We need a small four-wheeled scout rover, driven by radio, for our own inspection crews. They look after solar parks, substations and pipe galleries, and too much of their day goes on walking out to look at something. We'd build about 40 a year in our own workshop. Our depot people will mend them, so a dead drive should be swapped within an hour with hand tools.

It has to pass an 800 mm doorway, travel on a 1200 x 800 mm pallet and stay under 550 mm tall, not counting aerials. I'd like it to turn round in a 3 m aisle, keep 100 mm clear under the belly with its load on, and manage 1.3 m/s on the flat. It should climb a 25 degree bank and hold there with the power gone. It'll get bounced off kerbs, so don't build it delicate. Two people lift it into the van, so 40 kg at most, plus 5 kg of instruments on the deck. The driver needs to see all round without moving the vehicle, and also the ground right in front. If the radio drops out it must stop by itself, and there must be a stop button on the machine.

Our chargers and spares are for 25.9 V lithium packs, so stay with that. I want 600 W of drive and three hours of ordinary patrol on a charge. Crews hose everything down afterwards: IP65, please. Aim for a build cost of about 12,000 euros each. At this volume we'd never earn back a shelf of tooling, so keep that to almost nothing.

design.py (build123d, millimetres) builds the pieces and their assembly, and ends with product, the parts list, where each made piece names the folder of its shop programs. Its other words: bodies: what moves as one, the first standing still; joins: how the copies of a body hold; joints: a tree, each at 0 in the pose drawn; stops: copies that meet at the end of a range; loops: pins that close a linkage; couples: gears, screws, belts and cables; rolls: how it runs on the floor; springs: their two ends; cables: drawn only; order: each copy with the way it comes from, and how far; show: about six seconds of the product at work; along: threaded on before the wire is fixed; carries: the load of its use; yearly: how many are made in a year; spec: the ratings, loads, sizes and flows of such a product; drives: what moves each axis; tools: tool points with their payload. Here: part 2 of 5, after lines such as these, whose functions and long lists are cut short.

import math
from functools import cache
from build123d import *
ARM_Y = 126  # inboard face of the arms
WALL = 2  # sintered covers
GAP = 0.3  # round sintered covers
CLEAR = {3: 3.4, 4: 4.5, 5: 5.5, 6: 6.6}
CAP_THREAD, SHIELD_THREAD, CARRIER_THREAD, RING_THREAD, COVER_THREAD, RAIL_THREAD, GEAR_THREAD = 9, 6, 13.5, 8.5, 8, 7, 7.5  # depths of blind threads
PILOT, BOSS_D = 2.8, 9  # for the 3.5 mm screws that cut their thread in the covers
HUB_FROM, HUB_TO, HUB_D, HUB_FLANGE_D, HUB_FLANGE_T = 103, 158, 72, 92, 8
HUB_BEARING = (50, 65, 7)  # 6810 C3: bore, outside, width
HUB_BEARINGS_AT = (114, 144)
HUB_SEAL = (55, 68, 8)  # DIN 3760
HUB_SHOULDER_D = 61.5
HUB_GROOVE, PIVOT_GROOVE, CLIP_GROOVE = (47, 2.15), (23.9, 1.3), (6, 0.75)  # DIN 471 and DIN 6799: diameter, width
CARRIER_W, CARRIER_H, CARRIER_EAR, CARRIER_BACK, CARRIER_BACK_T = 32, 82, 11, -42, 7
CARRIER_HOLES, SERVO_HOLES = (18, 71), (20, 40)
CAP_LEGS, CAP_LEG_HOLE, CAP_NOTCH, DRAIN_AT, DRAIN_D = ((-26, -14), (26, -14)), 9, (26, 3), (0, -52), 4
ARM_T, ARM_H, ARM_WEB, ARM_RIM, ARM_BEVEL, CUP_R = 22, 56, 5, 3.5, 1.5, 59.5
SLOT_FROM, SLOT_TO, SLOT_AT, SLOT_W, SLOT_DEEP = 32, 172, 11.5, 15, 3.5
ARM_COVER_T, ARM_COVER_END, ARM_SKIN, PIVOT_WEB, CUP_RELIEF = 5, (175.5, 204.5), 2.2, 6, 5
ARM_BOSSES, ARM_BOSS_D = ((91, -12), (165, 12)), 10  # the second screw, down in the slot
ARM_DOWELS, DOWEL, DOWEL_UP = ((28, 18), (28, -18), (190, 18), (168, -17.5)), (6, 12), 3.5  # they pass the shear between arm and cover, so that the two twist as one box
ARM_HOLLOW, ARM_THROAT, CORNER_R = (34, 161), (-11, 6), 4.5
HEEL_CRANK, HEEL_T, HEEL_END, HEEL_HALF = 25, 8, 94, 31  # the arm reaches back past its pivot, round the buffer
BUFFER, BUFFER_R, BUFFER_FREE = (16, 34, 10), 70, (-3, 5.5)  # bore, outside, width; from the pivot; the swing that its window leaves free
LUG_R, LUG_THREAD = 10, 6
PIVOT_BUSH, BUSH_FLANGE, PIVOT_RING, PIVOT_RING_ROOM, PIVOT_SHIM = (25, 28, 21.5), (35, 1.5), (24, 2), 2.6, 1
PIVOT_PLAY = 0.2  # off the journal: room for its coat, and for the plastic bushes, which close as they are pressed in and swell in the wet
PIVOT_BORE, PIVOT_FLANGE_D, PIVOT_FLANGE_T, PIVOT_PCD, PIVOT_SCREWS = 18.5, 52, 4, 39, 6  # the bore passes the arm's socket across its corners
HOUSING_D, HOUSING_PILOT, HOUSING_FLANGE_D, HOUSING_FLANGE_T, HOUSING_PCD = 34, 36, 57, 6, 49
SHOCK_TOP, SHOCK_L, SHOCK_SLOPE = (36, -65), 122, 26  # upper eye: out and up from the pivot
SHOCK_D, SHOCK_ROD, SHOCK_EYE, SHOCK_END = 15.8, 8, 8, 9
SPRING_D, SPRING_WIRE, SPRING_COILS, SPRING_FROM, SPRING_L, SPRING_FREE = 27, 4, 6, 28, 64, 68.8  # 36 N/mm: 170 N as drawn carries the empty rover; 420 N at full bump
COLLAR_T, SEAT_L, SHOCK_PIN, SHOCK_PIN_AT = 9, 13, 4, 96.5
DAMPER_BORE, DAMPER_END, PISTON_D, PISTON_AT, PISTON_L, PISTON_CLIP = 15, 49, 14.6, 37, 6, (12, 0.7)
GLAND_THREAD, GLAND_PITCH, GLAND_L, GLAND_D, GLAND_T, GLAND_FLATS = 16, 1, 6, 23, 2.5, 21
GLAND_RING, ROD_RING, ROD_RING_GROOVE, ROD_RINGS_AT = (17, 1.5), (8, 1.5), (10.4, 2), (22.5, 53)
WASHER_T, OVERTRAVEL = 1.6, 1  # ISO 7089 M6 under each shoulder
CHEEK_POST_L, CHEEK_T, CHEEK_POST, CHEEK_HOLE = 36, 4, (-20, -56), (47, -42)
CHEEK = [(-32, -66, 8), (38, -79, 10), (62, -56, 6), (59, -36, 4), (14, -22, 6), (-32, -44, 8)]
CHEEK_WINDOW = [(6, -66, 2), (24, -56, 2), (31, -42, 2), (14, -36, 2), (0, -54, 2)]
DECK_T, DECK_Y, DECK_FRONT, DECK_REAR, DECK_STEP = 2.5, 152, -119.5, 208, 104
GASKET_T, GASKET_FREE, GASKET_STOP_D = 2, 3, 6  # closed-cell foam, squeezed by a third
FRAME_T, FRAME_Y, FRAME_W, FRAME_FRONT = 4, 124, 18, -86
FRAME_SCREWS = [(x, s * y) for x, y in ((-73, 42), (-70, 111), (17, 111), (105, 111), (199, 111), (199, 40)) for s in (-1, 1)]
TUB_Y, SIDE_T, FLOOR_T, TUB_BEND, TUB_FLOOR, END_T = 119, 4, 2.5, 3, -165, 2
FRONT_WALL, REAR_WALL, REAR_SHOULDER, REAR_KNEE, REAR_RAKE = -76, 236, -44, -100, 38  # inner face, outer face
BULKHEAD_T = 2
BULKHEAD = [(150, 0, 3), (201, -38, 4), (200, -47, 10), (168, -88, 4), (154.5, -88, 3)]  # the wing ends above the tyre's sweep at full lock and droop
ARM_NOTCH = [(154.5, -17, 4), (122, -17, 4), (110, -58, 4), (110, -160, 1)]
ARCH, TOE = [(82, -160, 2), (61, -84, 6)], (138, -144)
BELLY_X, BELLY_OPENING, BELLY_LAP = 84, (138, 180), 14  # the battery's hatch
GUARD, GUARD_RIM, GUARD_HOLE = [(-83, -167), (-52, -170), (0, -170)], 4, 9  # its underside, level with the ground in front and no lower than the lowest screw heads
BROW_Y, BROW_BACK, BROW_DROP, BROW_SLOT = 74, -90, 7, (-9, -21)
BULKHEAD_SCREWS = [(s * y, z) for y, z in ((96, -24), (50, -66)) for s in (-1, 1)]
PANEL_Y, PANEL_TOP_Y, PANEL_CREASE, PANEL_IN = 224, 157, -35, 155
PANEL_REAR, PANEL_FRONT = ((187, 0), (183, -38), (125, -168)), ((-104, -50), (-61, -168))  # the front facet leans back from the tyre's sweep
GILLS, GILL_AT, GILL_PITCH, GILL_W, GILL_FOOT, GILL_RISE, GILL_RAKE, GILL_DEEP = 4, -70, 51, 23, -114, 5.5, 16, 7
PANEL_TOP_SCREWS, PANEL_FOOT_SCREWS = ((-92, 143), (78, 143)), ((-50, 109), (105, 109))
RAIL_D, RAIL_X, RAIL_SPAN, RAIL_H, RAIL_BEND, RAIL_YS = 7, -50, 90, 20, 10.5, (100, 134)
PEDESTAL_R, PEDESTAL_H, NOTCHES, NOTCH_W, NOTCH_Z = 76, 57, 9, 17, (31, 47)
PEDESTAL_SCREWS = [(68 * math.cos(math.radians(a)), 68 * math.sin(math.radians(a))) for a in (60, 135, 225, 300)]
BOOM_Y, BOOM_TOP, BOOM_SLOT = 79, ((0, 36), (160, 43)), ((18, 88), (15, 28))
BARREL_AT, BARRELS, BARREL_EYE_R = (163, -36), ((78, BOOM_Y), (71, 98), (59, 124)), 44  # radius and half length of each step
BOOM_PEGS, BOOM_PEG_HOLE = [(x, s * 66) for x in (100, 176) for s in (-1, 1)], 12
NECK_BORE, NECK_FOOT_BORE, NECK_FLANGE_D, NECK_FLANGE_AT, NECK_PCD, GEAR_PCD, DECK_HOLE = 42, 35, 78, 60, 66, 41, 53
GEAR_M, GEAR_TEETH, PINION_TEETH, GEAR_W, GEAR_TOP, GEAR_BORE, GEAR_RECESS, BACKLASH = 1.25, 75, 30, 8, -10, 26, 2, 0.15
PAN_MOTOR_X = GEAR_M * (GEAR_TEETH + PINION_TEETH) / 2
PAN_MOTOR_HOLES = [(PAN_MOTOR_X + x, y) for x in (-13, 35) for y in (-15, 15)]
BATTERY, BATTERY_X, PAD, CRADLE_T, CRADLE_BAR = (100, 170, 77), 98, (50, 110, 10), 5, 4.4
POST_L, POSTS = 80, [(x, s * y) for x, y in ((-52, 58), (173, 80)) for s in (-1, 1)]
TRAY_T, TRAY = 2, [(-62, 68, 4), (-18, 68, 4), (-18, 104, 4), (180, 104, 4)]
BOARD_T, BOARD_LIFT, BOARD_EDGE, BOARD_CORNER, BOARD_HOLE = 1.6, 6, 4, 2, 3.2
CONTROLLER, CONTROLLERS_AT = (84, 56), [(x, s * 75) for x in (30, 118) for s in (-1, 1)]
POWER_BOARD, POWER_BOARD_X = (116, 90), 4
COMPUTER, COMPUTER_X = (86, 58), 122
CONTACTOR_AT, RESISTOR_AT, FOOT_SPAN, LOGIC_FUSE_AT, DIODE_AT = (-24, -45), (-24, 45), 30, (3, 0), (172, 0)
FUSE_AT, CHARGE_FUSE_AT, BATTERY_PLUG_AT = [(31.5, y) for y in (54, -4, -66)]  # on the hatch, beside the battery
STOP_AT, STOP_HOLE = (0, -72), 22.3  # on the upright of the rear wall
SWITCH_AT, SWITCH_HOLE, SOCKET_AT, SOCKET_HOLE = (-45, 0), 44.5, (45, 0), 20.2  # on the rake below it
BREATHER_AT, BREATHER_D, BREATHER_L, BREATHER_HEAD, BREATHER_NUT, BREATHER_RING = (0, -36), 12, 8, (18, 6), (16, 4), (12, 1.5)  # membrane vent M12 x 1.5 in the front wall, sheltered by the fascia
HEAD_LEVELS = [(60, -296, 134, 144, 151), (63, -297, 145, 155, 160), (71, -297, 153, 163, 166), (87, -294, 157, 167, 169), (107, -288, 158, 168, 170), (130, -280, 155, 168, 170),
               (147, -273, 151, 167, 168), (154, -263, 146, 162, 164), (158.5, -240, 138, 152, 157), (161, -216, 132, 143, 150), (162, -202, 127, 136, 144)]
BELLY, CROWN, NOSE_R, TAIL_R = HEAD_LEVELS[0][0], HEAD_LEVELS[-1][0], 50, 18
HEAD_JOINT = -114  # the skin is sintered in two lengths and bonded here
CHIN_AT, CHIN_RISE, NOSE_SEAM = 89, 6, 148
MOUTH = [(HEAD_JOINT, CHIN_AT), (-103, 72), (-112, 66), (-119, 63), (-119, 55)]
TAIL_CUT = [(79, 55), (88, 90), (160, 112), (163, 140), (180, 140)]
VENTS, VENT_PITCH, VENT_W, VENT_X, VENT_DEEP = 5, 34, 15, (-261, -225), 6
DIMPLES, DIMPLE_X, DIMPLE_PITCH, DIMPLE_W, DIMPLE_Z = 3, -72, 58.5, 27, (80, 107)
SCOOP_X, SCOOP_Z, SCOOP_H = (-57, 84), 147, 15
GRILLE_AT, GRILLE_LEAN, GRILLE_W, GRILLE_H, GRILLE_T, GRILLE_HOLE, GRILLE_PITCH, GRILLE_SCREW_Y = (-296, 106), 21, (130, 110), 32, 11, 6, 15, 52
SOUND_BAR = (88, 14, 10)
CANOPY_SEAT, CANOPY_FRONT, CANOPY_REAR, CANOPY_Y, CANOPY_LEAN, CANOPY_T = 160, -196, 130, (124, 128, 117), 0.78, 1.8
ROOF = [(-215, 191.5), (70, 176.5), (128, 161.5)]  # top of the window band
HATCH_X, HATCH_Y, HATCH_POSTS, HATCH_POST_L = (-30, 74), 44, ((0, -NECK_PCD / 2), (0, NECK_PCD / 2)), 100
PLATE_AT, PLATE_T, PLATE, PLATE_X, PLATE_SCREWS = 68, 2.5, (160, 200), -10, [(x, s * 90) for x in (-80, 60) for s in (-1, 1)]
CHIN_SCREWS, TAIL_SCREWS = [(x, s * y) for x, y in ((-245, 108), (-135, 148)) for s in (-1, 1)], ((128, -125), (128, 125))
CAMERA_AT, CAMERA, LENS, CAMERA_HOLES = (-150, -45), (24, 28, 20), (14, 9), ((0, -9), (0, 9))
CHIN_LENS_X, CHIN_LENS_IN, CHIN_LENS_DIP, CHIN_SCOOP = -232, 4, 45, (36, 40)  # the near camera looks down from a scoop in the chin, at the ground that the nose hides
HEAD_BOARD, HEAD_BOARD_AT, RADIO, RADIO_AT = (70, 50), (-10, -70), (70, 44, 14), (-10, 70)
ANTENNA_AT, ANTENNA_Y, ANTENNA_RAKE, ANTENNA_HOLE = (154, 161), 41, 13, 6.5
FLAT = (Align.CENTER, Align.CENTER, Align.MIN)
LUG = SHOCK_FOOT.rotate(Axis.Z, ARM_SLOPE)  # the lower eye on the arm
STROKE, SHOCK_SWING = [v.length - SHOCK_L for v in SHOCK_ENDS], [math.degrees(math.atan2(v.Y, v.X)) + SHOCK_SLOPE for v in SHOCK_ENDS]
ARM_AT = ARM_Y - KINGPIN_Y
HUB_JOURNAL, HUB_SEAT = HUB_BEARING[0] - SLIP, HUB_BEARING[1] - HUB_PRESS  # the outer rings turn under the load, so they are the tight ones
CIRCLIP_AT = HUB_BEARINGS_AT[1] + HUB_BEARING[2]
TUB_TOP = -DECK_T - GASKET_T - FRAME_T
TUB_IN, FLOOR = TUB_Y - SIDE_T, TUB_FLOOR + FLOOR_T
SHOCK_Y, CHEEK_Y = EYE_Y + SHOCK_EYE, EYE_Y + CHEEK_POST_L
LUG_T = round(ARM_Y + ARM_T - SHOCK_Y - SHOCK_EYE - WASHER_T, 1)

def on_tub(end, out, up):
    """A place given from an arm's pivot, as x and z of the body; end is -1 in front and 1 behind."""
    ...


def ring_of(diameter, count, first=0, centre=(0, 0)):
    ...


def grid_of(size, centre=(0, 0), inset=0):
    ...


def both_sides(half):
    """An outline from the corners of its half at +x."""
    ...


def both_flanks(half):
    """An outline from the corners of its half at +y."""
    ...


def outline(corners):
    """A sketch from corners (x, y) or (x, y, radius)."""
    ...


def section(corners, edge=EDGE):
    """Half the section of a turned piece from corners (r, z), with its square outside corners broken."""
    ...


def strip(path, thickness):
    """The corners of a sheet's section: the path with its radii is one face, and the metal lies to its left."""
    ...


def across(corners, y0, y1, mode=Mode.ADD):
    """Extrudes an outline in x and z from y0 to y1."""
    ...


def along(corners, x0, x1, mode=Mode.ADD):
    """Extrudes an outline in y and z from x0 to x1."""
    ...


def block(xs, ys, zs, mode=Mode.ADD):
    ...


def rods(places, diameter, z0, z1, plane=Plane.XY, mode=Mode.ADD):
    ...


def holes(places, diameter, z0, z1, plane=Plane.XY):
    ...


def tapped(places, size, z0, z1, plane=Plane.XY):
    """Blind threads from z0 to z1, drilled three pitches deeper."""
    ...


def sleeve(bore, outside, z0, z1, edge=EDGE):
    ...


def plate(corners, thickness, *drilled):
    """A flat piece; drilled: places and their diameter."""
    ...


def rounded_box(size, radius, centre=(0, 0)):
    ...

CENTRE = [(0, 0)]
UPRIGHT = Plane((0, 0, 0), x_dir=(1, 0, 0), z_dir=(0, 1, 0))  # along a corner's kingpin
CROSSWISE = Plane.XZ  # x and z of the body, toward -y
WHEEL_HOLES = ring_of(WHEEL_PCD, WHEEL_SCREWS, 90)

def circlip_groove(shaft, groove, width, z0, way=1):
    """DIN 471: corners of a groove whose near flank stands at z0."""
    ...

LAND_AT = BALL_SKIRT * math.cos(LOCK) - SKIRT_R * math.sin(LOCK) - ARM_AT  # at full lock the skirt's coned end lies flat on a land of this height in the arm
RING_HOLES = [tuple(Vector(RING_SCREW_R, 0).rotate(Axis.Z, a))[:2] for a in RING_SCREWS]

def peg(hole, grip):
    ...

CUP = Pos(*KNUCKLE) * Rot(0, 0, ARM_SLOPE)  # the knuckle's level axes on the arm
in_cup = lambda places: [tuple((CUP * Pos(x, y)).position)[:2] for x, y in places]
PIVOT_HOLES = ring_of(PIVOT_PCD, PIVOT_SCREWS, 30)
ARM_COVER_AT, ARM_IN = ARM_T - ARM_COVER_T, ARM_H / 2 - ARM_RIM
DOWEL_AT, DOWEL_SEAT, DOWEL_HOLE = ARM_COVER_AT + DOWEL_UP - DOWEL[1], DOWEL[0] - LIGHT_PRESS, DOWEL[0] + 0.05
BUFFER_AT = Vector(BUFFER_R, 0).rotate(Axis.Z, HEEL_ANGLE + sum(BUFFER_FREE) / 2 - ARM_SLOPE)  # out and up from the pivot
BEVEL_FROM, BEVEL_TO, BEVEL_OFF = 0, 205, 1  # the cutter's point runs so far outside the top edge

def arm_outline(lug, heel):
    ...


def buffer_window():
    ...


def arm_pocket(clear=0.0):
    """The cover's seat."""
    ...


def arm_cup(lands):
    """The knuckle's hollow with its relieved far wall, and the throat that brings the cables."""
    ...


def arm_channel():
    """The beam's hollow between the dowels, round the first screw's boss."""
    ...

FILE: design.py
def pivot_pocket():
    with BuildSketch() as pocket:
        Circle(ARM_IN)
        add(outline(rounded_box((2 * ARM_HOLLOW[0], ARM_IN), CORNER_R, (ARM_HOLLOW[0] / 2, 0))))
    return pocket.sketch


@cache
def arm_levels():
    """The hollow's outline on each of its floors, and that floor's height."""
    levels = []
    for height, *shapes in ((ARM_COVER_AT, arm_pocket(), arm_cup(False)), (LAND_AT, pivot_pocket(), arm_channel(), arm_cup(False)), (PIVOT_WEB, pivot_pocket()), (ARM_WEB, arm_channel(), arm_cup(True))):
        with BuildSketch() as level:
            add(shapes)
        levels.append((level.sketch, height))
    return levels


def arm_reliefs(inset):
    """Below the slot, web and cover are thinned on both sides of the boss."""
    (x0, x1), x, boss = ARM_HOLLOW, ARM_BOSSES[0][0], ARM_BOSS_D / 2
    low, high = inset - ARM_IN, SLOT_AT - SLOT_W / 2 - ARM_SKIN
    return [outline(rounded_box((b - a, high - low), CORNER_R, ((a + b) / 2, (low + high) / 2))) for a, b in ((x0 + inset, x - boss), (x + boss, x1 - inset))]


def arm_slot():
    return outline(rounded_box((SLOT_TO - SLOT_FROM, SLOT_W), CORNER_R, ((SLOT_FROM + SLOT_TO) / 2, SLOT_AT)))


def carrier_seat():
    return CUP * outline(rounded_box((CARRIER_W + 0.1, CARRIER_H + 9), CORNER_R))


def arm_bevel():
    """What a 90 degree cutter takes off the top edge of the face z = 0."""
    reach, y = ARM_BEVEL + BEVEL_OFF, ARM_H / 2 + BEVEL_OFF
    with BuildPart() as cut:
        along([(y - reach, 0), (y + reach, 0), (y, reach)], BEVEL_FROM, BEVEL_TO)
        with Locations((BEVEL_FROM, y), (BEVEL_TO, y)):
            Cone(reach, 0, reach, align=FLAT)
    return cut.part


def arm(hand):
    with BuildPart() as beam:
        extrude(arm_outline(False, False), ARM_T)
        extrude(arm_outline(False, True), HEEL_T)
        extrude(Plane.XY.offset(ARM_T - LUG_T) * arm_outline(True, False), LUG_T)
        for level, height in (*arm_levels(), *[(relief, ARM_SKIN) for relief in arm_reliefs(0)], (carrier_seat(), CARRIER_BACK - ARM_AT), (buffer_window(), 0)):
            extrude(Plane.XY.offset(height) * level, ARM_T, dir=(0, 0, 1), mode=Mode.SUBTRACT)
        extrude(arm_slot(), SLOT_DEEP, mode=Mode.SUBTRACT)
        add([arm_bevel(), arm_bevel().mirror(Plane.XY.offset(ARM_T / 2))], mode=Mode.SUBTRACT)
        holes(CENTRE, PIVOT_BUSH[0], 0, PIVOT_WEB)
        holes(PIVOT_HOLES, CLEAR[4], 0, PIVOT_WEB)
        holes(in_cup(grid_of(CARRIER_HOLES)), CLEAR[5], 0, ARM_WEB)
        holes(in_cup(CAP_LEGS), CAP_LEG_HOLE, 0, ARM_WEB)
        holes(in_cup([DRAIN_AT]), DRAIN_D, 0, ARM_WEB)
        holes(ARM_DOWELS, DOWEL_SEAT, DOWEL_AT, ARM_COVER_AT)
        tapped(in_cup(RING_HOLES), 3, ARM_T, ARM_T - RING_THREAD)
        tapped(ARM_BOSSES, 3, ARM_COVER_AT, ARM_COVER_AT - COVER_THREAD)
        holes([(LUG.X, LUG.Y)], LUG_THREAD, 0, ARM_T)
        if hand < 0:
            mirror(about=Plane.YZ, mode=Mode.REPLACE)
    return beam.part


def make_arm_a():
    return arm(1)  # front right and rear left


def make_arm_b():
    return arm(-1)


COVER_PLAY, COVER_LAND, COVER_HEAD_HOLE = 0.2, 3, 6.2
COVER_SEATS = (ARM_T - 2, ARM_T - SLOT_DEEP)  # under the heads of its two screws


def cover_reliefs():
    with BuildSketch() as disc:
        Circle(ARM_IN - COVER_LAND)
    return [disc.sketch, *arm_reliefs(COVER_LAND)]


def arm_cover(hand):
    with BuildPart() as cover:
        extrude(Plane.XY.offset(ARM_COVER_AT) * arm_pocket(COVER_PLAY), ARM_COVER_T)
        extrude(Plane.XY.offset(ARM_T - SLOT_DEEP) * arm_slot(), SLOT_DEEP, mode=Mode.SUBTRACT)
        for relief in cover_reliefs():
            extrude(relief, ARM_T - ARM_SKIN, dir=(0, 0, 1), mode=Mode.SUBTRACT)
        holes(ARM_DOWELS, DOWEL_HOLE, ARM_COVER_AT, ARM_COVER_AT + DOWEL_UP + 0.5)
        holes(ARM_BOSSES, CLEAR[3], 0, ARM_T)
        holes(ARM_BOSSES[:1], COVER_HEAD_HOLE, COVER_SEATS[0], ARM_T)
        if hand < 0:
            mirror(about=Plane.YZ, mode=Mode.REPLACE)
    return cover.part


def make_arm_cover_a():
    return arm_cover(1)


def make_arm_cover_b():
    return arm_cover(-1)


POST_FOOT = ARM_Y - TUB_Y - 1  # the buffer stands a little proud of the heel on both sides


def make_buffer_post():
    """z = 0 lies on the outside of the tub's wall, to which its foot is welded."""
    stem, foot, head, top = BUFFER[0] / 2, BUFFER[1] / 2 - 3, BUFFER[0] / 2 + 2, POST_FOOT + BUFFER[2]
    with BuildPart() as post:
        revolve(section([(0, -SIDE_T), (stem, -SIDE_T), (stem, 0), (foot, 0), (foot, POST_FOOT), (stem, POST_FOOT), (stem, top), (head, top, 0), (head, top + 1), (stem, top + 3), (0, top + 3)]), Axis.Z)
    return post.part


def make_buffer():
    """Stretched over its post. The heel's window squeezes it 2 mm at either end of the swing, 165 N at the wheel."""
    return sleeve(BUFFER[0] - 0.4, BUFFER[1], 0, BUFFER[2], 0)


HOUSING_HOLES = ring_of(HOUSING_PCD, PIVOT_SCREWS, 30)
HOUSING_L = 2 * (PIVOT_BUSH[2] - BUSH_FLANGE[1]) + PIVOT_RING_ROOM  # an O-ring runs on the shaft between the two bushes
PIVOT_CLIP_AT = TUB_Y - HOUSING_L - BUSH_FLANGE[1] - PIVOT_SHIM - 0.1
PIVOT_END = PIVOT_CLIP_AT - 3.8


def make_pivot_shaft():
    """z = 0 is the arm's inboard face. The corner's cable passes through it with its connector on."""
    journal, pilot = (PIVOT_BUSH[0] - PIVOT_PLAY) / 2, PIVOT_BUSH[0] / 2 - 0.02
    bore, collar, shoulder, end = PIVOT_BORE / 2, BUSH_FLANGE[0] / 2 - 0.5, TUB_Y + BUSH_FLANGE[1] - ARM_Y, PIVOT_END - ARM_Y
    with BuildPart() as shaft:
        revolve(section([(bore, end), (journal - 0.8, end), (journal, end + 1.5), *circlip_groove(2 * journal, *PIVOT_GROOVE, PIVOT_CLIP_AT - ARM_Y, -1)[::-1], (journal, shoulder), (collar, shoulder),
                         (collar, -PIVOT_FLANGE_T), (PIVOT_FLANGE_D / 2, -PIVOT_FLANGE_T), (PIVOT_FLANGE_D / 2, 0), (pilot, 0), (pilot, PIVOT_WEB - 1), (bore + 2, PIVOT_WEB - 1), (bore, 0)]), Axis.Z)
        holes(PIVOT_HOLES, 4, -PIVOT_FLANGE_T, 0)
    return shaft.part


def make_pivot_housing():
    """z = 0 lies on the inside of the tub's wall, in which its pilot stands."""
    seat, end = PIVOT_BUSH[1] / 2, SIDE_T - HOUSING_L
    with BuildPart() as housing:
        revolve(section([(seat, end), (HOUSING_D / 2, end), (HOUSING_D / 2, -HOUSING_FLANGE_T), (HOUSING_FLANGE_D / 2, -HOUSING_FLANGE_T), (HOUSING_FLANGE_D / 2, 0), (HOUSING_PILOT / 2, 0),
                         (HOUSING_PILOT / 2, SIDE_T), (seat, SIDE_T)]), Axis.Z)
        holes(HOUSING_HOLES, 4, -HOUSING_FLANGE_T, 0)
    return housing.part


# ======== Drawbar shock: z runs from the upper eye to the lower, the eyes lie along y.
# The rod holds the spring's lower seat and the tube its upper one, so the coil is squeezed as a rising wheel parts the eyes.
# Inside the coil the rod runs right through a chamber of 500 cSt silicone oil, filled to leave a small bubble. The oil passes round the piston: 1500 N s/m, a damping ratio of 0.35.
ROD_END, EYE_HOLE, PIN_SLOT, TUBE_TOP = SHOCK_PIN_AT + 5, SHOCK_EYE + 0.05, SHOCK_PIN + 0.2, SPRING_FROM - COLLAR_T
SHOCK_SLOT = (SHOCK_PIN_AT - STROKE[1] - SHOCK_PIN / 2 - OVERTRAVEL, SHOCK_PIN_AT - STROKE[0] + SHOCK_PIN / 2 + OVERTRAVEL)  # the buffer meets first, and takes the knocks
PISTON_GROOVES = (PISTON_AT - CLIP_GROOVE[1], PISTON_AT + PISTON_L)
GLAND_SEAT, GLAND_TAPPED, GLAND_RELIEF = TUBE_TOP + 1.15, TUBE_TOP + GLAND_L + 1.5 * GLAND_PITCH, 1.6 * GLAND_PITCH


def make_shock_rod():
    head, rod = SHOCK_D / 2, SHOCK_ROD / 2 - 0.03
    with BuildPart() as part:
        revolve(section([(0, -SHOCK_END), (head - 2, -SHOCK_END), (head, 2 - SHOCK_END), (head, SHOCK_END - 1), (rod, SHOCK_END + 3), *[p for z in PISTON_GROOVES for p in circlip_groove(2 * rod, *CLIP_GROOVE, z)],
                         (rod, ROD_END - 1.5), (rod - 0.6, ROD_END), (0, ROD_END)]), Axis.Z)
        holes(CENTRE, EYE_HOLE, -head, head, UPRIGHT)
        holes([(0, -SHOCK_PIN_AT)], SHOCK_PIN, -head, head, UPRIGHT)
    return part.part


def make_shock_piston():
    return sleeve(SHOCK_ROD, PISTON_D, PISTON_AT, PISTON_AT + PISTON_L, 0.3)


def rod_ring_groove(middle):
    """Its corners in the rod's bore, from the lower eye toward the upper."""
    return circlip_groove(SHOCK_ROD, *ROD_RING_GROOVE, middle + ROD_RING_GROOVE[1] / 2, -1)


def make_shock_gland():
    """Screws into the tube's collar, and guides and seals the rod."""
    bore, crest, root, top, end = SHOCK_ROD / 2, GLAND_THREAD / 2, GLAND_THREAD / 2 - 0.8 * GLAND_PITCH, TUBE_TOP - GLAND_T, TUBE_TOP + GLAND_L
    with BuildPart() as gland:
        revolve(section([(bore, top), (GLAND_D / 2, top), (GLAND_D / 2, TUBE_TOP), (root, TUBE_TOP), (root, TUBE_TOP + GLAND_RELIEF), (crest, TUBE_TOP + GLAND_RELIEF, 0), (crest, end), (bore, end),
                         *rod_ring_groove(ROD_RINGS_AT[0])], 0.3), Axis.Z)
        for s in (-1, 1):
            block((-GLAND_D, GLAND_D), (s * GLAND_FLATS / 2, s * GLAND_D), (top, TUBE_TOP), Mode.SUBTRACT)
    return gland.part


SHOCK_BORE_END = ROD_END + 6


def shock_slot():
    with BuildSketch(UPRIGHT) as slot:
        with Locations((0, -sum(SHOCK_SLOT) / 2)):
            SlotOverall(SHOCK_SLOT[1] - SHOCK_SLOT[0], PIN_SLOT, rotation=90)
    return slot.sketch


def make_shock_tube():
    r, end, bore, chamber, mouth = SHOCK_D / 2, SHOCK_L + SHOCK_END, SHOCK_ROD / 2, DAMPER_BORE / 2, GLAND_RING[0] / 2 + GLAND_RING[1] + 0.2
    guide, step = SPRING_D / 2 - SPRING_WIRE - 0.5, SPRING_FROM + SPRING_L - STROKE[1] - 2 * OVERTRAVEL
    with BuildPart() as tube:
        revolve(section([(mouth, TUBE_TOP, 0), (SPRING_D / 2 - 1, TUBE_TOP), (SPRING_D / 2 - 1, SPRING_FROM), (guide, SPRING_FROM), (guide, step, 0), (r, step), (r, end - 2), (r - 2, end), (0, end), (0, SHOCK_BORE_END),
                         (bore, SHOCK_BORE_END), *rod_ring_groove(ROD_RINGS_AT[1]), (bore, DAMPER_END, 0), (chamber, DAMPER_END), (chamber, GLAND_TAPPED, 0), (GLAND_THREAD / 2, GLAND_TAPPED),
                         (GLAND_THREAD / 2, GLAND_SEAT, 0), (mouth, GLAND_SEAT)]), Axis.Z)
        holes([(0, -SHOCK_L)], EYE_HOLE, -r, r, UPRIGHT)
        extrude(shock_slot(), r, both=True, mode=Mode.SUBTRACT)
    return tube.part


def make_spring_seat():
    top, bore, r = SPRING_FROM + SPRING_L, SHOCK_D / 2 + 0.05, SPRING_D / 2 - 1
    with BuildPart() as seat:
        revolve(section([(bore, top), (r, top), (r, top + 8), (bore + 1, top + SEAT_L), (bore, top + SEAT_L)]), Axis.Z)
        holes([(0, -SHOCK_PIN_AT)], SHOCK_PIN, -r, r, UPRIGHT)
    return seat.part


def make_shock_spring():
    return sleeve(SPRING_D - 2 * SPRING_WIRE, SPRING_D, 0, SPRING_L, 0)


def make_shock_cheek():
    """Takes the outer end of a rear shock's pin; drawn from the arm's pivot."""
    with BuildPart() as cheek:
        add(plate(CHEEK, CHEEK_T, ([SHOCK_TOP, CHEEK_POST], SHOCK_EYE + 0.3), ([CHEEK_HOLE], CLEAR[4])))
        extrude(outline(CHEEK_WINDOW), CHEEK_T, dir=(0, 0, 1), mode=Mode.SUBTRACT)
    return cheek.part


# ======== Body
CLINCH_HOLE, STANDOFF_HOLE = 6.35, 4.2
TUB_SIDE = [(FRAME_FRONT + 2, TUB_FLOOR), (FRAME_FRONT + 2, -132), (-96.5, -112, 8), (-96.5, -98, 8), (FRAME_FRONT + 2, -84), (FRAME_FRONT + 2, TUB_TOP), (DECK_REAR, TUB_TOP), (REAR_WALL + 3, REAR_SHOULDER, 10), (REAR_WALL + 3, -122),
            (247, -136, 8), (238, -152, 8), (202, -152, 4), (194, -157), (194, TUB_FLOOR)]
FLOOR_SCREWS = [*POSTS, *[(x + s * FOOT_SPAN / 2, y) for x, y in (CONTACTOR_AT, RESISTOR_AT) for s in (-1, 1)]]
FOOT_NUTS = [(x, s * y) for x, y in PANEL_FOOT_SCREWS for s in (-1, 1)]
BELLY_SCREWS = [(BELLY_X + i * (BELLY_OPENING[0] + BELLY_LAP) / 2, s * j * (BELLY_OPENING[1] + BELLY_LAP) / 2) for i, j in ((-1, 1 / 3), (-1, 1), (0, 1), (1, 1), (1, 1 / 3)) for s in (-1, 1)]
FLOOR_NUTS, FUSE_SCREWS, BELLY_STOP_D = [*FOOT_NUTS, *BELLY_SCREWS], [(FUSE_AT[0], FUSE_AT[1] + s * FOOT_SPAN / 2) for s in (-1, 1)], 8
SIDE_HOLES = [*[(on_tub(end, *at), d + 0.2) for end in (-1, 1) for at, d in (((0, 0), HOUSING_PILOT), ((BUFFER_AT.X, BUFFER_AT.Y), BUFFER[0]))],
              *[(on_tub(end, *at), CLEAR[4]) for end in (-1, 1) for at in HOUSING_HOLES], *[(on_tub(end, *at), 6.2) for end, at in ((-1, SHOCK_TOP), (1, SHOCK_TOP), (1, CHEEK_POST))]]


def make_tub_side():
    """Flat: x to the rear, y up. It carries two arms and their shocks."""
    return plate(TUB_SIDE, SIDE_T, *[([place], diameter) for place, diameter in SIDE_HOLES])


def belly_outline(grow):
    return rounded_box([v + 2 * grow for v in BELLY_OPENING], 6 + grow / 7, (BELLY_X, 0))


def make_tub_floor():
    with BuildPart() as floor:
        add(plate(both_flanks([(TUB_SIDE[0][0], TUB_IN), (TUB_SIDE[-1][0], TUB_IN)]), FLOOR_T, (FLOOR_SCREWS, CLEAR[4]), (FLOOR_NUTS, CLINCH_HOLE)))
        extrude(outline(belly_outline(0)), FLOOR_T, dir=(0, 0, 1), mode=Mode.SUBTRACT)
    return floor.part


def make_belly_hatch():
    """The battery and its fuses stand on it, and come down with it."""
    return plate(belly_outline(BELLY_LAP), FLOOR_T, ([*BELLY_SCREWS, *FUSE_SCREWS], CLEAR[4]))


def make_belly_gasket():
    with BuildPart() as gasket:  # spacers in its holes carry the hatch
        add(plate(belly_outline(BELLY_LAP), GASKET_FREE, (BELLY_SCREWS, BELLY_STOP_D)))
        extrude(outline(belly_outline(0)), GASKET_FREE, dir=(0, 0, 1), mode=Mode.SUBTRACT)
    return gasket.part


def guard_plan(inset):
    """It leaves room for the side panels' front lugs."""
    x0, x1, foot, lug = GUARD[0][0] + inset, GUARD[-1][0] - inset, PANEL_FOOT_SCREWS[0][0], BELLY_OPENING[1] / 2 + BELLY_LAP - inset
    a, b, side = foot - 15 - inset, foot + 15 + inset, TUB_Y - inset
    return Plane.XY.offset(GUARD[-1][1]) * outline(both_flanks([(x0, side), (a, side), (a, lug), (b, lug), (b, side), (x1, side)]))


def make_floor_guard():
    """Keeps hands off the floor that the brake resistor heats. Air lies behind its skin, and the floor's screws are sunk in its holes."""
    low, end, screws = GUARD[-1][1], (GUARD[-1][0], TUB_FLOOR), [p for p in FLOOR_SCREWS if p[0] < 0]
    with BuildPart() as room:
        extrude(guard_plan(GUARD_RIM), TUB_FLOOR - low, dir=(0, 0, 1))
        across([*[(x, z + WALL) for x, z in GUARD], end], -130, 130, Mode.INTERSECT)
        holes(screws, GUARD_HOLE + 2 * WALL, low, TUB_FLOOR)
    with BuildPart() as guard:
        extrude(guard_plan(0), TUB_FLOOR - low, dir=(0, 0, 1))
        across([(GUARD[0][0], TUB_FLOOR), *GUARD, end], -130, 130, Mode.INTERSECT)
        add(room.part, mode=Mode.SUBTRACT)
        holes(screws, GUARD_HOLE, low, TUB_FLOOR)
    return guard.part


def make_front_wall():
    """Flat: x across the tub, y up."""
    return plate(both_sides([(TUB_IN, TUB_TOP), (TUB_IN, FLOOR)]), END_T, (BULKHEAD_SCREWS, CLINCH_HOLE), ([BREATHER_AT], BREATHER_D + 0.2))


REAR_SLANT = (REAR_KNEE - FLOOR) / math.cos(math.radians(REAR_RAKE))
REAR_FOOT = (REAR_WALL - REAR_SLANT * math.sin(math.radians(REAR_RAKE)), FLOOR)
REAR_HEAD = (REAR_WALL - (TUB_TOP - REAR_SHOULDER) * math.tan(math.radians(REAR_RAKE)), TUB_TOP)
RAKE = Plane(((REAR_FOOT[0] + REAR_WALL) / 2, 0, (FLOOR + REAR_KNEE) / 2), x_dir=(0, 1, 0), z_dir=Vector(1, 0, 0).rotate(Axis.Y, REAR_RAKE))  # the middle of the wall's lower facet


def make_rear_wall():
    with BuildPart() as wall:
        across(strip([REAR_FOOT, (REAR_WALL, REAR_KNEE, TUB_BEND + END_T), (REAR_WALL, REAR_SHOULDER, TUB_BEND + END_T), REAR_HEAD], END_T), -TUB_IN, TUB_IN)
        holes([STOP_AT], STOP_HOLE, REAR_WALL - END_T, REAR_WALL, Plane.YZ)
        holes([SWITCH_AT], SWITCH_HOLE, -2 * END_T, END_T, RAKE)
        holes([SOCKET_AT], SOCKET_HOLE, -2 * END_T, END_T, RAKE)
    return wall.part


def tub_frame(thickness, hole):
    size, centre = (DECK_REAR - FRAME_FRONT, 2 * FRAME_Y), ((DECK_REAR + FRAME_FRONT) / 2, 0)
    with BuildPart() as frame:
        add(plate(rounded_box(size, 4, centre), thickness, (FRAME_SCREWS, hole)))
        extrude(outline(rounded_box([v - 2 * FRAME_W for v in size], 8, centre)), thickness, dir=(0, 0, 1), mode=Mode.SUBTRACT)
    return frame.part


def make_tub_frame():
    return tub_frame(FRAME_T, 4)


def make_deck_gasket():
    return tub_frame(GASKET_FREE, GASKET_STOP_D)  # spacers in its holes carry the deck


RAIL_HOLES = [(RAIL_X + k * RAIL_SPAN, s * y) for y in RAIL_YS for s in (-1, 1) for k in (0, 1)]
LOAD_HOLES = [(x, s * y) for x in (RAIL_X - 12, RAIL_X + RAIL_SPAN + 12) for y in (90, 134) for s in (-1, 1)]  # closed threads for instruments, round the rails
NECK_HOLES = [(x, -y) for x, y in WHEEL_HOLES]
TOP_SCREWS = [(x, s * y) for x, y in PANEL_TOP_SCREWS for s in (-1, 1)]
PAN_LEAD, GROMMET_HOLE = (178, 0), 8


def make_deck():
    half = [(BROW_BACK, BROW_Y, 2), (DECK_FRONT, BROW_Y), (DECK_FRONT, DECK_Y), (DECK_STEP, DECK_Y, 3), (DECK_STEP + 10, FRAME_Y + 2, 5), (DECK_REAR, FRAME_Y + 2, 6)]
    return plate(both_flanks(half), DECK_T, (CENTRE, DECK_HOLE), (NECK_HOLES, CLEAR[5]), ([(PAN_MOTOR_X, 0)], 14), ([PAN_LEAD], GROMMET_HOLE), (LOAD_HOLES, CLINCH_HOLE),
                 ([*FRAME_SCREWS, *RAIL_HOLES, *PAN_MOTOR_HOLES], CLEAR[4]), ([*TOP_SCREWS, *PEDESTAL_SCREWS], 4), (BOOM_PEGS, BOOM_PEG_HOLE))


RAIL_ENDS = [(0, 0), (RAIL_SPAN, 0)]


def make_rail():
    with BuildPart() as rail:
        with BuildLine(Plane.XZ):
            FilletPolyline((0, 0), (0, RAIL_H), (RAIL_SPAN, RAIL_H), (RAIL_SPAN, 0), radius=RAIL_BEND)
        with BuildSketch():
            Circle(RAIL_D / 2)
        sweep()
        tapped(RAIL_ENDS, 4, 0, RAIL_THREAD)
    return rail.part


def make_bulkhead():
    """Flat: x across the rover, y up. It is lowered over the front arms."""
    low = BROW_SLOT[1] - WALL
    with BuildPart() as bulkhead:
        add(plate(both_sides([(BROW_Y, low), (BROW_Y, 0), *BULKHEAD, *ARM_NOTCH, *ARCH]), BULKHEAD_T, (BULKHEAD_SCREWS, CLEAR[4])))
        extrude(outline(rounded_box((68, 10), 2, (0, -71))), BULKHEAD_T, dir=(0, 0, 1), mode=Mode.SUBTRACT)
    return bulkhead.part

def make_fascia():
    """Stands the bulkhead off the tub, and forms the brow with its slot, the recess below and a toe under each shock."""
    front, back, face = DECK_FRONT, FRONT_WALL - END_T, DECK_FRONT - BULKHEAD_T
    (foot_y, foot, _), (top_y, top, radius) = ARCH
    arch = lambda grow: both_sides([(top_y + grow, top + grow, radius + grow), (foot_y + grow, foot - (grow == 0))])
    with BuildPart() as fascia:
        along(both_sides([(104, -16, 6), (104, -34, 6), (66, -90)]), front, front + 2)
        along(arch(WALL), front, back)
        rods(BULKHEAD_SCREWS, 10, front, back, Plane.YZ)
        for s in (-1, 1):
            for start, x0 in ((foot_y - 4, front), (ARM_NOTCH[-1][0] + GAP, face)):
                along([(s * start, foot), (s * (TOE[0] - 8), foot, 3), (s * TOE[0], TOE[1], 2), (s * start, TOE[1])], x0, front + 3)
        across([(face, -BROW_DROP), (BROW_BACK - 1, 0), (BROW_BACK - 1, -3), (face + 18, -6), (face + 18, BROW_SLOT[1] - WALL + GAP), (face, BROW_SLOT[1] - WALL + GAP)], GAP - BROW_Y, BROW_Y - GAP)
        along(rounded_box((2 * BROW_Y - 8, BROW_SLOT[0] - BROW_SLOT[1]), 3, (0, sum(BROW_SLOT) / 2)), face, face + 15, Mode.SUBTRACT)
        along(arch(0), front, back - WALL, Mode.SUBTRACT)
        holes(BULKHEAD_SCREWS, CLEAR[4], front, back, Plane.YZ)
    return fascia.part


def panel_body(inset):
    """The faceted flank on the right side, or the room in it."""
    (x0, z0), (x1, z1) = PANEL_FRONT
    bottom = TUB_FLOOR - 3
    facets = [((0, PANEL_TOP_Y, 0), (1, PANEL_TOP_Y, 0), (0, PANEL_Y, PANEL_CREASE)), ((0, PANEL_Y, bottom + 6), (1, PANEL_Y, bottom + 6), (0, PANEL_Y - 8, bottom)),
              ((x0, PANEL_Y, z0), (x1, PANEL_Y, z1), (DECK_FRONT, BULKHEAD[2][0] - 8, z0)), *[((a[0], 0, a[1]), (a[0], 1, a[1]), (b[0], 0, b[1])) for a, b in zip(PANEL_REAR, PANEL_REAR[1:])]]
    with BuildPart() as body:
        block((DECK_FRONT + inset, 200), (DECK_Y + GAP - inset, PANEL_Y - inset), (bottom + inset, -inset))
        for a, b, c in ([Vector(p) for p in facet] for facet in facets):
            normal = (b - a).cross(c - a).normalized()
            inward = normal * math.copysign(1, normal.dot(Vector(0, 180, -80) - a))
            split(bisect_by=Plane(a + inward * inset, z_dir=inward))
        fillet(body.edges().filter_by(Axis.X).sort_by_distance((0, PANEL_Y, PANEL_CREASE))[0], 18 - inset)
    return body.part


def gills(grow):
    lean = math.tan(math.radians(GILL_RAKE))
    with BuildPart() as cuts:
        for k in range(GILLS):
            x, levels = GILL_AT + k * GILL_PITCH, []
            for y, foot in ((PANEL_Y - GILL_DEEP - grow, GILL_FOOT + k * GILL_RISE + 9 - grow), (PANEL_Y + 0.5, GILL_FOOT + k * GILL_RISE - grow)):
                at = lambda u, z: (u + (PANEL_CREASE - z) * lean, z)
                levels.append(Plane.XZ.offset(-y) * outline([at(x - grow, -20), at(x + GILL_W + grow, -20), at(x + GILL_W + grow, foot + 3), at(x - grow, foot - 3)]))
            loft(levels, ruled=True)
    return cuts.part


def side_panel(side):
    step = lambda grow: [(DECK_STEP - 4 - grow, DECK_Y - 5), (DECK_STEP + 4 - grow, 177 + grow), (210, 177 + grow), (210, DECK_Y - 5)]
    with BuildPart() as room:
        add(panel_body(WALL))
        add(gills(WALL), mode=Mode.SUBTRACT)
        extrude(Plane.XY.offset(-12 - WALL) * outline(step(WALL)), 20, dir=(0, 0, 1), mode=Mode.SUBTRACT)
    with BuildPart() as panel:
        add(panel_body(0))
        add(room.part, mode=Mode.SUBTRACT)
        add(gills(0), mode=Mode.SUBTRACT)
        extrude(Plane.XY.offset(-12) * outline(step(0)), 20, dir=(0, 0, 1), mode=Mode.SUBTRACT)
        block((110, 200), (DECK_Y, CHEEK_Y + 11), (-150, -60), Mode.SUBTRACT)  # passes the shock's cheek
        block((DECK_FRONT, DECK_FRONT + 5), (DECK_Y, PANEL_IN), (-150, -10), Mode.SUBTRACT)
        for x, y in PANEL_TOP_SCREWS:  # lugs under the deck
            along([(y - 6, -DECK_T), (PANEL_TOP_Y + 2, -DECK_T), (PANEL_TOP_Y + 18, -11), (PANEL_TOP_Y + 14, -14), (y - 6, -14)], x - 6, x + 6)
        holes(PANEL_TOP_SCREWS, PILOT, -14, 0)
        for x, y in PANEL_FOOT_SCREWS:  # and under the tub
            block((x - 14, x + 14), (BELLY_OPENING[1] / 2 + BELLY_LAP + GAP, PANEL_IN + 4), (TUB_FLOOR - 3, TUB_FLOOR))
        holes(PANEL_FOOT_SCREWS, CLEAR[4], TUB_FLOOR - 3, TUB_FLOOR)
        if side < 0:
            mirror(about=Plane.XZ, mode=Mode.REPLACE)
    return panel.part


def make_left_panel():
    return side_panel(-1)


def make_right_panel():
    return side_panel(1)


# ======== Neck
def make_pedestal():
    def notches(grow):
        with Locations(*[Rot(0, 0, 164 + 360 * k / NOTCHES) * Pos(PEDESTAL_R, 0, NOTCH_Z[0] - grow) for k in range(-3, 4)]):
            Box(10 + 2 * grow, NOTCH_W + 2 * grow, NOTCH_Z[1] - NOTCH_Z[0] + 2 * grow, align=FLAT, mode=Mode.SUBTRACT)
    with BuildPart() as room:
        rods(CENTRE, 2 * (PEDESTAL_R - WALL), 0, PEDESTAL_H - WALL)
        notches(2)
        holes(PEDESTAL_SCREWS, BOSS_D + 6, 0, 14)
    with BuildPart() as pedestal:
        revolve(section([(0, 0), (PEDESTAL_R, 0), (PEDESTAL_R, PEDESTAL_H, 3), (0, PEDESTAL_H)], 0), Axis.Z)
        add(room.part, mode=Mode.SUBTRACT)
        notches(0)
        holes(CENTRE, NECK_FLANGE_D + 2, 0, PEDESTAL_H)
        holes(PEDESTAL_SCREWS, PILOT, 0, 12)
        block((40, PEDESTAL_R), (-21, 21), (0, 34), Mode.SUBTRACT)  # over the pan motor
    return pedestal.part


def boom_body(inset):
    (x0, z0), (x1, z1) = BOOM_TOP
    with BuildPart() as body:
        across([(x0, -1), (x0, z0 - inset), (x1 - 2, z1 - 1.3 - inset), (x1, -1)], inset - BOOM_Y + 0.5, BOOM_Y - 0.5 - inset)
        for radius, half in BARRELS:
            rods([BARREL_AT], 2 * (radius - inset), inset - half, half - inset, CROSSWISE)
        low = -inset / 5  # it lies on the deck and reaches down the tub's raked end
        across([(-10, low), (DECK_REAR + 1, low), (DECK_REAR + 1, TUB_TOP + 1), (REAR_WALL + 2 - inset / 5, REAR_SHOULDER + 5), (250, REAR_SHOULDER + 5 + low), (250, -130), (-10, -130)], -130, 130, Mode.SUBTRACT)
        holes(CENTRE, 2 * (PEDESTAL_R + GAP) - inset, -1, PEDESTAL_H)
        for s in (-1, 1):
            face = BARRELS[-1][1]
            holes([BARREL_AT], 2 * (BARREL_EYE_R + inset), s * (face - 7 - inset), s * face, CROSSWISE)
            holes([(BARREL_AT[0] + 4, BARREL_AT[1] + 54)], 13 + 2 * inset, s * (face - 7 - inset), s * face, CROSSWISE)
            size = [b - a + 2 * inset for a, b in BOOM_SLOT]
            across(rounded_box(size, 3, [sum(v) / 2 for v in BOOM_SLOT]), *sorted((s * (BOOM_Y - 6 - inset), s * BOOM_Y)), Mode.SUBTRACT)
    return body.part


def make_rear_housing():
    """The beam and the stepped barrel behind the pedestal; it covers the pan motor, and is pulled off by the slots in its flanks to bare the deck's rear screws."""
    with BuildPart() as room:
        add(boom_body(WALL))
        holes(BOOM_PEGS, BOOM_PEG_HOLE + 1, 3, PEDESTAL_H)
    with BuildPart() as housing:
        add(boom_body(0))
        add(room.part, mode=Mode.SUBTRACT)
        with Locations(*[Pos(x, y) * Rot(180, 0, 0) for x, y in BOOM_PEGS]):
            add(peg(BOOM_PEG_HOLE, DECK_T))
    return housing.part


NECK = lambda z: HUB_TO - z  # a place in the hub as a height above the deck
NECK_SCREWS, GEAR_SCREWS = [p for p in ring_of(NECK_PCD, 6, 30) if abs(p[0]) > 1], ring_of(GEAR_PCD, 4, 45)  # the hatch's posts take the other two places


def make_neck_spindle():
    """Carries the head on top and the gear below."""
    journal, track, bore, foot, seat = HUB_JOURNAL / 2, HUB_SEAL[0] / 2, NECK_BORE / 2, GEAR_TOP - GEAR_RECESS, NECK(HUB_BEARINGS_AT[0])
    with BuildPart() as spindle:
        revolve(section([(NECK_FOOT_BORE / 2, foot), (journal, foot), *circlip_groove(HUB_JOURNAL, *HUB_GROOVE, NECK(CIRCLIP_AT), -1)[::-1], (journal, seat), (track, seat), (track, NECK_FLANGE_AT),
                         (NECK_FLANGE_D / 2, NECK_FLANGE_AT), (NECK_FLANGE_D / 2, PLATE_AT), (bore + 2, PLATE_AT), (bore + 2, PLATE_AT + 2), (bore, PLATE_AT + 2), (bore, 8), (NECK_FOOT_BORE / 2, 4)]), Axis.Z)
        holes([*NECK_SCREWS, *HATCH_POSTS], 4, NECK_FLANGE_AT, PLATE_AT)
        tapped(GEAR_SCREWS, 3, foot, foot + GEAR_THREAD)
    return spindle.part


def make_neck_clamp_ring():
    return sleeve(HUB_SHOULDER_D, HUB_SEAT - 0.1, 0, NECK(CIRCLIP_AT))


def teeth(count, first):
    """An involute wheel of 20 degrees, with a tooth at the angle first."""
    pitch = GEAR_M * count / 2
    base, tip, root = pitch * math.cos(math.radians(20)), pitch + GEAR_M, pitch - 1.25 * GEAR_M
    involute = lambda r: (lambda a: math.tan(a) - a)(math.acos(min(base / r, 1)))
    half = lambda r: (math.pi * GEAR_M / 2 - BACKLASH) / (2 * pitch) + involute(pitch) - involute(r)
    at = lambda r, a: (r * math.cos(a), r * math.sin(a))
    with BuildSketch() as wheel:
        with BuildLine():
            for k in range(count):
                mid, following = (math.radians(first) + 2 * math.pi * n / count for n in (k, k + 1))
                for s in (-1, 1):
                    ThreePointArc(*[at(r, mid + s * half(r)) for r in (root, pitch, tip)])
                Line(at(tip, mid - half(tip)), at(tip, mid + half(tip)))
                Line(at(root, mid + half(root)), at(root, following - half(root)))
        make_face()
    return wheel.sketch


def make_pan_gear():
    with BuildPart() as gear:
        extrude(teeth(GEAR_TEETH, 0), GEAR_W, dir=(0, 0, 1))
        holes(CENTRE, GEAR_BORE, 0, GEAR_W)
        holes(CENTRE, HUB_BEARING[0] + 0.1, GEAR_W - GEAR_RECESS, GEAR_W)
        holes(GEAR_SCREWS, CLEAR[3], 0, GEAR_W)
    return gear.part


PINION_HUB, PINION_HUB_L, PINION_SCREW, PAN_SHAFT = 20, 7, 4, 8


def make_pan_pinion():
    """Its set screw bears on the flat of the motor's shaft."""
    with BuildPart() as pinion:
        extrude(teeth(PINION_TEETH, 180 / PINION_TEETH), GEAR_W, dir=(0, 0, 1))
        rods(CENTRE, PINION_HUB, GEAR_W, GEAR_W + PINION_HUB_L)
        holes(CENTRE, PAN_SHAFT, 0, GEAR_W + PINION_HUB_L)
        holes([(0, GEAR_W + PINION_HUB_L / 2)], PINION_SCREW, 0, PINION_HUB, Plane.YZ)
    return pinion.part


# ======== Inside the tub
BOARD_FEET = [p for size, at in (*[(CONTROLLER, at) for at in CONTROLLERS_AT], (POWER_BOARD, (POWER_BOARD_X, 0)), (COMPUTER, (COMPUTER_X, 0))) for p in grid_of(size, at, BOARD_EDGE)]


def make_tray():
    with BuildPart() as tray:
        add(plate(both_flanks(TRAY), TRAY_T, (POSTS, CLEAR[4]), (BOARD_FEET, STANDOFF_HOLE)))
        for size, at in ((POWER_BOARD, (POWER_BOARD_X, 0)), *[(CONTROLLER, at) for at in CONTROLLERS_AT]):  # air reaches the boards from below
            extrude(outline(rounded_box([v - 24 for v in size], 6, at)), TRAY_T, dir=(0, 0, 1), mode=Mode.SUBTRACT)
    return tray.part


def make_battery_cradle():
    """Bonded to the hatch, which it centres in the floor's opening; one bay for the battery, one for its fuses and plug."""
    front, width = BATTERY_X - BATTERY[0] / 2 - GAP, BATTERY[1] / 2 + GAP
    with BuildPart() as cradle:
        add(plate(belly_outline(-GAP), CRADLE_T))
        for xs in ((front, BATTERY_X + BATTERY[0] / 2 + GAP), (BELLY_X - BELLY_OPENING[0] / 2 + GAP + CRADLE_BAR, front - CRADLE_BAR)):
            block(xs, (-width, width), (0, CRADLE_T), Mode.SUBTRACT)
    return cradle.part


def make_battery_pad():
    return plate(rounded_box(PAD[:2], 5), PAD[2])  # squeezed by a quarter, near the tray's rear posts


def board(size):
    return plate(rounded_box(size, BOARD_CORNER), BOARD_T, (grid_of(size, inset=BOARD_EDGE), BOARD_HOLE))


def make_motor_controller():
    return board(CONTROLLER)


def make_power_board():
    return board(POWER_BOARD)


def make_head_board():
    return board(HEAD_BOARD)


# ======== Head
def even(rows, count=22):
    """Rows at even steps, on curves that pass through the given ones and never overshoot them."""
    steps = [math.hypot(b[0] - a[0], b[3] - a[3], (b[1] - a[1]) / 3) for a, b in zip(rows, rows[1:])]
    rates = [[(v - u) / h for u, v in zip(a, b)] for a, b, h in zip(rows, rows[1:], steps)]
    slopes = [rates[0], *([2 * p * q / (p + q) if p * q > 0 else 0 for p, q in zip(a, b)] for a, b in zip(rates, rates[1:])), rates[-1]]
    out = []
    for i in range(count):
        s, k = i * sum(steps) / (count - 1), 0
        while k < len(steps) - 1 and s > steps[k]:
            s, k = s - steps[k], k + 1
        t, h = s / steps[k], steps[k]
        out.append([(1 + 2 * t) * (1 - t) ** 2 * a + t * (1 - t) ** 2 * h * p + t * t * (3 - 2 * t) * b + t * t * (t - 1) * h * q for a, b, p, q in zip(rows[k], rows[k + 1], slopes[k], slopes[k + 1])])
    return out


@cache
def head_body(inset):
    """The head's skin as one solid, or the room so far inside it."""
    wires = []
    for z, front, nose, half, rear in even(HEAD_LEVELS):
        level = BELLY + inset + (z - BELLY) * (1 - 2 * inset / (CROWN - BELLY))
        plan = both_flanks([(front + inset, nose - inset, NOSE_R - inset), (HEAD_JOINT + 20, half - inset, 1200), (rear - inset, half - inset, TAIL_R - inset)])
        wires.append((Plane.XY.offset(level) * outline(plan)).face().outer_wire())
    return Solid.make_loft(wires)


def canopy_plan(grow, z):
    inset = (z - CANOPY_SEAT) * CANOPY_LEAN - grow
    front, middle, rear = CANOPY_Y
    return Plane.XY.offset(z) * outline(both_flanks([(CANOPY_FRONT + inset, front - inset, 50 - inset), (HEAD_JOINT + 30, middle - inset, 500), (CANOPY_REAR + 4 - inset / 4, rear - inset, 22)]))


def roof_line(rise):
    """All below the window band's top, raised by so much."""
    (x0, z0), (x1, z1), (x2, z2) = ROOF
    return [(x0, BELLY), (x0, z0 + rise), (x1, z1 + rise, 120), (x2 + 20, z2 + rise + 20 * (z2 - z1) / (x2 - x1)), (x2 + 20, BELLY)]


@cache
def canopy(grow, rise, low=CANOPY_SEAT):
    with BuildPart() as body:
        loft([canopy_plan(grow, low), canopy_plan(grow, 200)], ruled=True)
        across(roof_line(rise), -150, 150, Mode.INTERSECT)
    return body.part


LEDGE = 9
SEAT = CANOPY_SEAT - GASKET_T
CHIN = Plane((HEAD_JOINT, 0, CHIN_AT), x_dir=(1, 0, 0), z_dir=(0, 0, 1)).rotated((0, CHIN_RISE, 0))  # the nose's lower edge
CHIN_IN = 3  # the chin lies so far up inside it
GRILLE = Plane((GRILLE_AT[0], 0, GRILLE_AT[1]), x_dir=(0, -1, 0), z_dir=Vector(-1, 0, 0).rotate(Axis.Y, GRILLE_LEAN))
GRILLE_SCREWS, GRILLE_PAD = [(s * GRILLE_SCREW_Y, 20) for s in (-1, 1)], 3.5
SOUND_AT = (0, 22)
on_chin = lambda places: [((x - HEAD_JOINT) / math.cos(math.radians(CHIN_RISE)), y) for x, y in places]
ANTENNAS = [Plane((ANTENNA_AT[0], s * ANTENNA_Y, ANTENNA_AT[1]), x_dir=Vector(1, 0, 0).rotate(Axis.Y, ANTENNA_RAKE), z_dir=Vector(0, 0, 1).rotate(Axis.Y, ANTENNA_RAKE)) for s in (-1, 1)]
ANTENNA_BOSS = 8
CAMERA_SCREWS = [(CAMERA_AT[0] + x, CAMERA_AT[1] + y) for x, y in CAMERA_HOLES]
CAMERA_BRACKET = 3
SHELF = SEAT - CAMERA_BRACKET


def grille_outline(grow):
    return outline(both_sides([(GRILLE_W[0] / 2 + grow, -grow, 2), (GRILLE_W[1] / 2 + grow, GRILLE_H + grow, 5)]))


def flank_marks(grow):
    """The long scoop and the three dimples of each flank."""
    half = HEAD_LEVELS[4][3]
    with BuildPart() as marks:
        size, centre = (SCOOP_X[1] - SCOOP_X[0] + 2 * grow, SCOOP_H + 2 * grow), (sum(SCOOP_X) / 2, SCOOP_Z)
        with BuildPart(mode=Mode.PRIVATE) as scoop:
            across(rounded_box(size, 6 + grow, centre), half - 20, half + 1)
            split(bisect_by=Plane((0, half - 3.5 - grow, SCOOP_Z), z_dir=(0, 1, 0.36)))
        add(scoop.part)
        for k in range(DIMPLES):
            with BuildPart(mode=Mode.PRIVATE) as dimple:
                across(rounded_box((DIMPLE_W + 2 * grow, DIMPLE_Z[1] - DIMPLE_Z[0] + 2 * grow), 5 + grow, (DIMPLE_X + k * DIMPLE_PITCH, sum(DIMPLE_Z) / 2)), half - 20, half + 1)
                split(bisect_by=Plane((0, half - 3.5 - grow, DIMPLE_Z[1]), z_dir=(0, 1, 0.03)))  # it fades out at its foot
            add(dimple.part)
        mirror(about=Plane.XZ)
    return marks.part


def hood_vents(grow):
    with BuildPart() as vents:
        with BuildSketch(Plane((sum(VENT_X) / 2, 0, 158 - VENT_DEEP - grow)).rotated((0, -8, 0))):
            with GridLocations(0, VENT_PITCH, 1, VENTS):
                RectangleRounded(VENT_X[1] - VENT_X[0] + 2 * grow, VENT_W + 2 * grow, 2 + grow)
        extrude(amount=20)
    return vents.part


@cache
def head_skin():
    """Nose and shell in one, before they are parted."""
    with BuildPart() as room:
        add(head_body(WALL))
        add(flank_marks(WALL), mode=Mode.SUBTRACT)
        add(hood_vents(2), mode=Mode.SUBTRACT)
        extrude(canopy_plan(4, SHELF), 10, mode=Mode.SUBTRACT)  # ledge for the window band
        extrude(GRILLE * grille_outline(3), -GRILLE_T - GRILLE_PAD, mode=Mode.SUBTRACT)
        for s in (-1, 1):  # bonding flanges
            block((HEAD_JOINT - 4, HEAD_JOINT + 4), (s * 152, s * 175), (CHIN_AT + 9, CROWN), Mode.SUBTRACT)
        holes(on_chin(CHIN_SCREWS), BOSS_D, CHIN_IN + WALL, 80, CHIN)
        holes(TAIL_SCREWS, BOSS_D + 1, BELLY + 2 + WALL, CROWN)
        holes(PLATE_SCREWS, BOSS_D + 1, BELLY, PLATE_AT)
        for plane in ANTENNAS:
            holes(CENTRE, 16, -ANTENNA_BOSS, 0, plane)
    with BuildPart() as skin:
        add(head_body(0))
        for plane in ANTENNAS:
            rods(CENTRE, 13, -6, 0, plane)
        add(room.part, mode=Mode.SUBTRACT)
        add(flank_marks(0), mode=Mode.SUBTRACT)
        add(hood_vents(0), mode=Mode.SUBTRACT)
        extrude(Plane.XY.offset(SEAT - CANOPY_SEAT) * canopy_plan(2.2, CANOPY_SEAT), 10, mode=Mode.SUBTRACT)
        with BuildPart(mode=Mode.PRIVATE) as opening:  # it leaves a shelf for the far camera
            extrude(Plane.XY.offset(-10) * canopy_plan(-LEDGE, CANOPY_SEAT), 20)
            split(bisect_by=Plane.YZ.offset(HEAD_JOINT - 16))
        add(opening.part, mode=Mode.SUBTRACT)
    return skin.part


def make_nose():
    with BuildPart() as seam:
        block((-300, HEAD_JOINT), (-180, 180), (NOSE_SEAM - 0.4, NOSE_SEAM + 0.4))
        add(head_body(0.8), mode=Mode.SUBTRACT)
    with BuildPart() as nose:
        add(head_skin())
        across([(HEAD_JOINT, CHIN_AT), (HEAD_JOINT, 180), (-320, 180), (-320, CHIN_AT + (HEAD_JOINT + 320) * math.tan(math.radians(CHIN_RISE)))], -180, 180, Mode.INTERSECT)
        add(seam.part, mode=Mode.SUBTRACT)
        extrude(GRILLE.offset(-GRILLE_T) * grille_outline(GAP), GRILLE_T + 4, mode=Mode.SUBTRACT)
        extrude(GRILLE * outline(rounded_box([v + GAP for v in SOUND_BAR[:2]], 2, SOUND_AT)), -20, mode=Mode.SUBTRACT)
        holes(GRILLE_SCREWS, 3.2, 0, -20, GRILLE)
        holes(on_chin(CHIN_SCREWS), PILOT, 0, CHIN_IN + WALL + 12, CHIN)
        holes(CAMERA_SCREWS, CLEAR[3], SHELF - 1, SEAT)
        holes([(HEAD_JOINT - 7, 145)], 3.5, 165.3, 175, CROSSWISE)
        holes([(HEAD_JOINT - 7, 145)], 3.5, -165.3, -175, CROSSWISE)
    return nose.part


def make_head_shell():
    with BuildPart() as shell:
        add(head_skin())
        across([(HEAD_JOINT, 180), *MOUTH, *TAIL_CUT, (180, 180)], -180, 180, Mode.INTERSECT)
        rods(TAIL_SCREWS, BOSS_D + 1, BELLY + 2 + WALL, TAIL_CUT[2][1])
        holes(CENTRE, NECK_FLANGE_D + 2, BELLY - 1, PLATE_AT)
        holes(PLATE_SCREWS, PILOT, BELLY - 1, PLATE_AT)
        holes(TAIL_SCREWS, PILOT, BELLY, BELLY + 17)
        for plane in ANTENNAS:
            holes(CENTRE, ANTENNA_HOLE, -ANTENNA_BOSS - 1, 0, plane)
    return shell.part


def under_chin(x):
    return CHIN_AT + CHIN_IN / math.cos(math.radians(CHIN_RISE)) + (HEAD_JOINT - x) * math.tan(math.radians(CHIN_RISE))


LENS_AT = CAMERA[0] / 2 + LENS[1]
CHIN_CAMERA = Pos(CHIN_LENS_X, 0, under_chin(CHIN_LENS_X) + CHIN_LENS_IN) * Rot(0, -CHIN_LENS_DIP, 0) * Rot(180, 0, 0) * Pos(LENS_AT, 0, -CAMERA[2] / 2)  # it hangs by its base
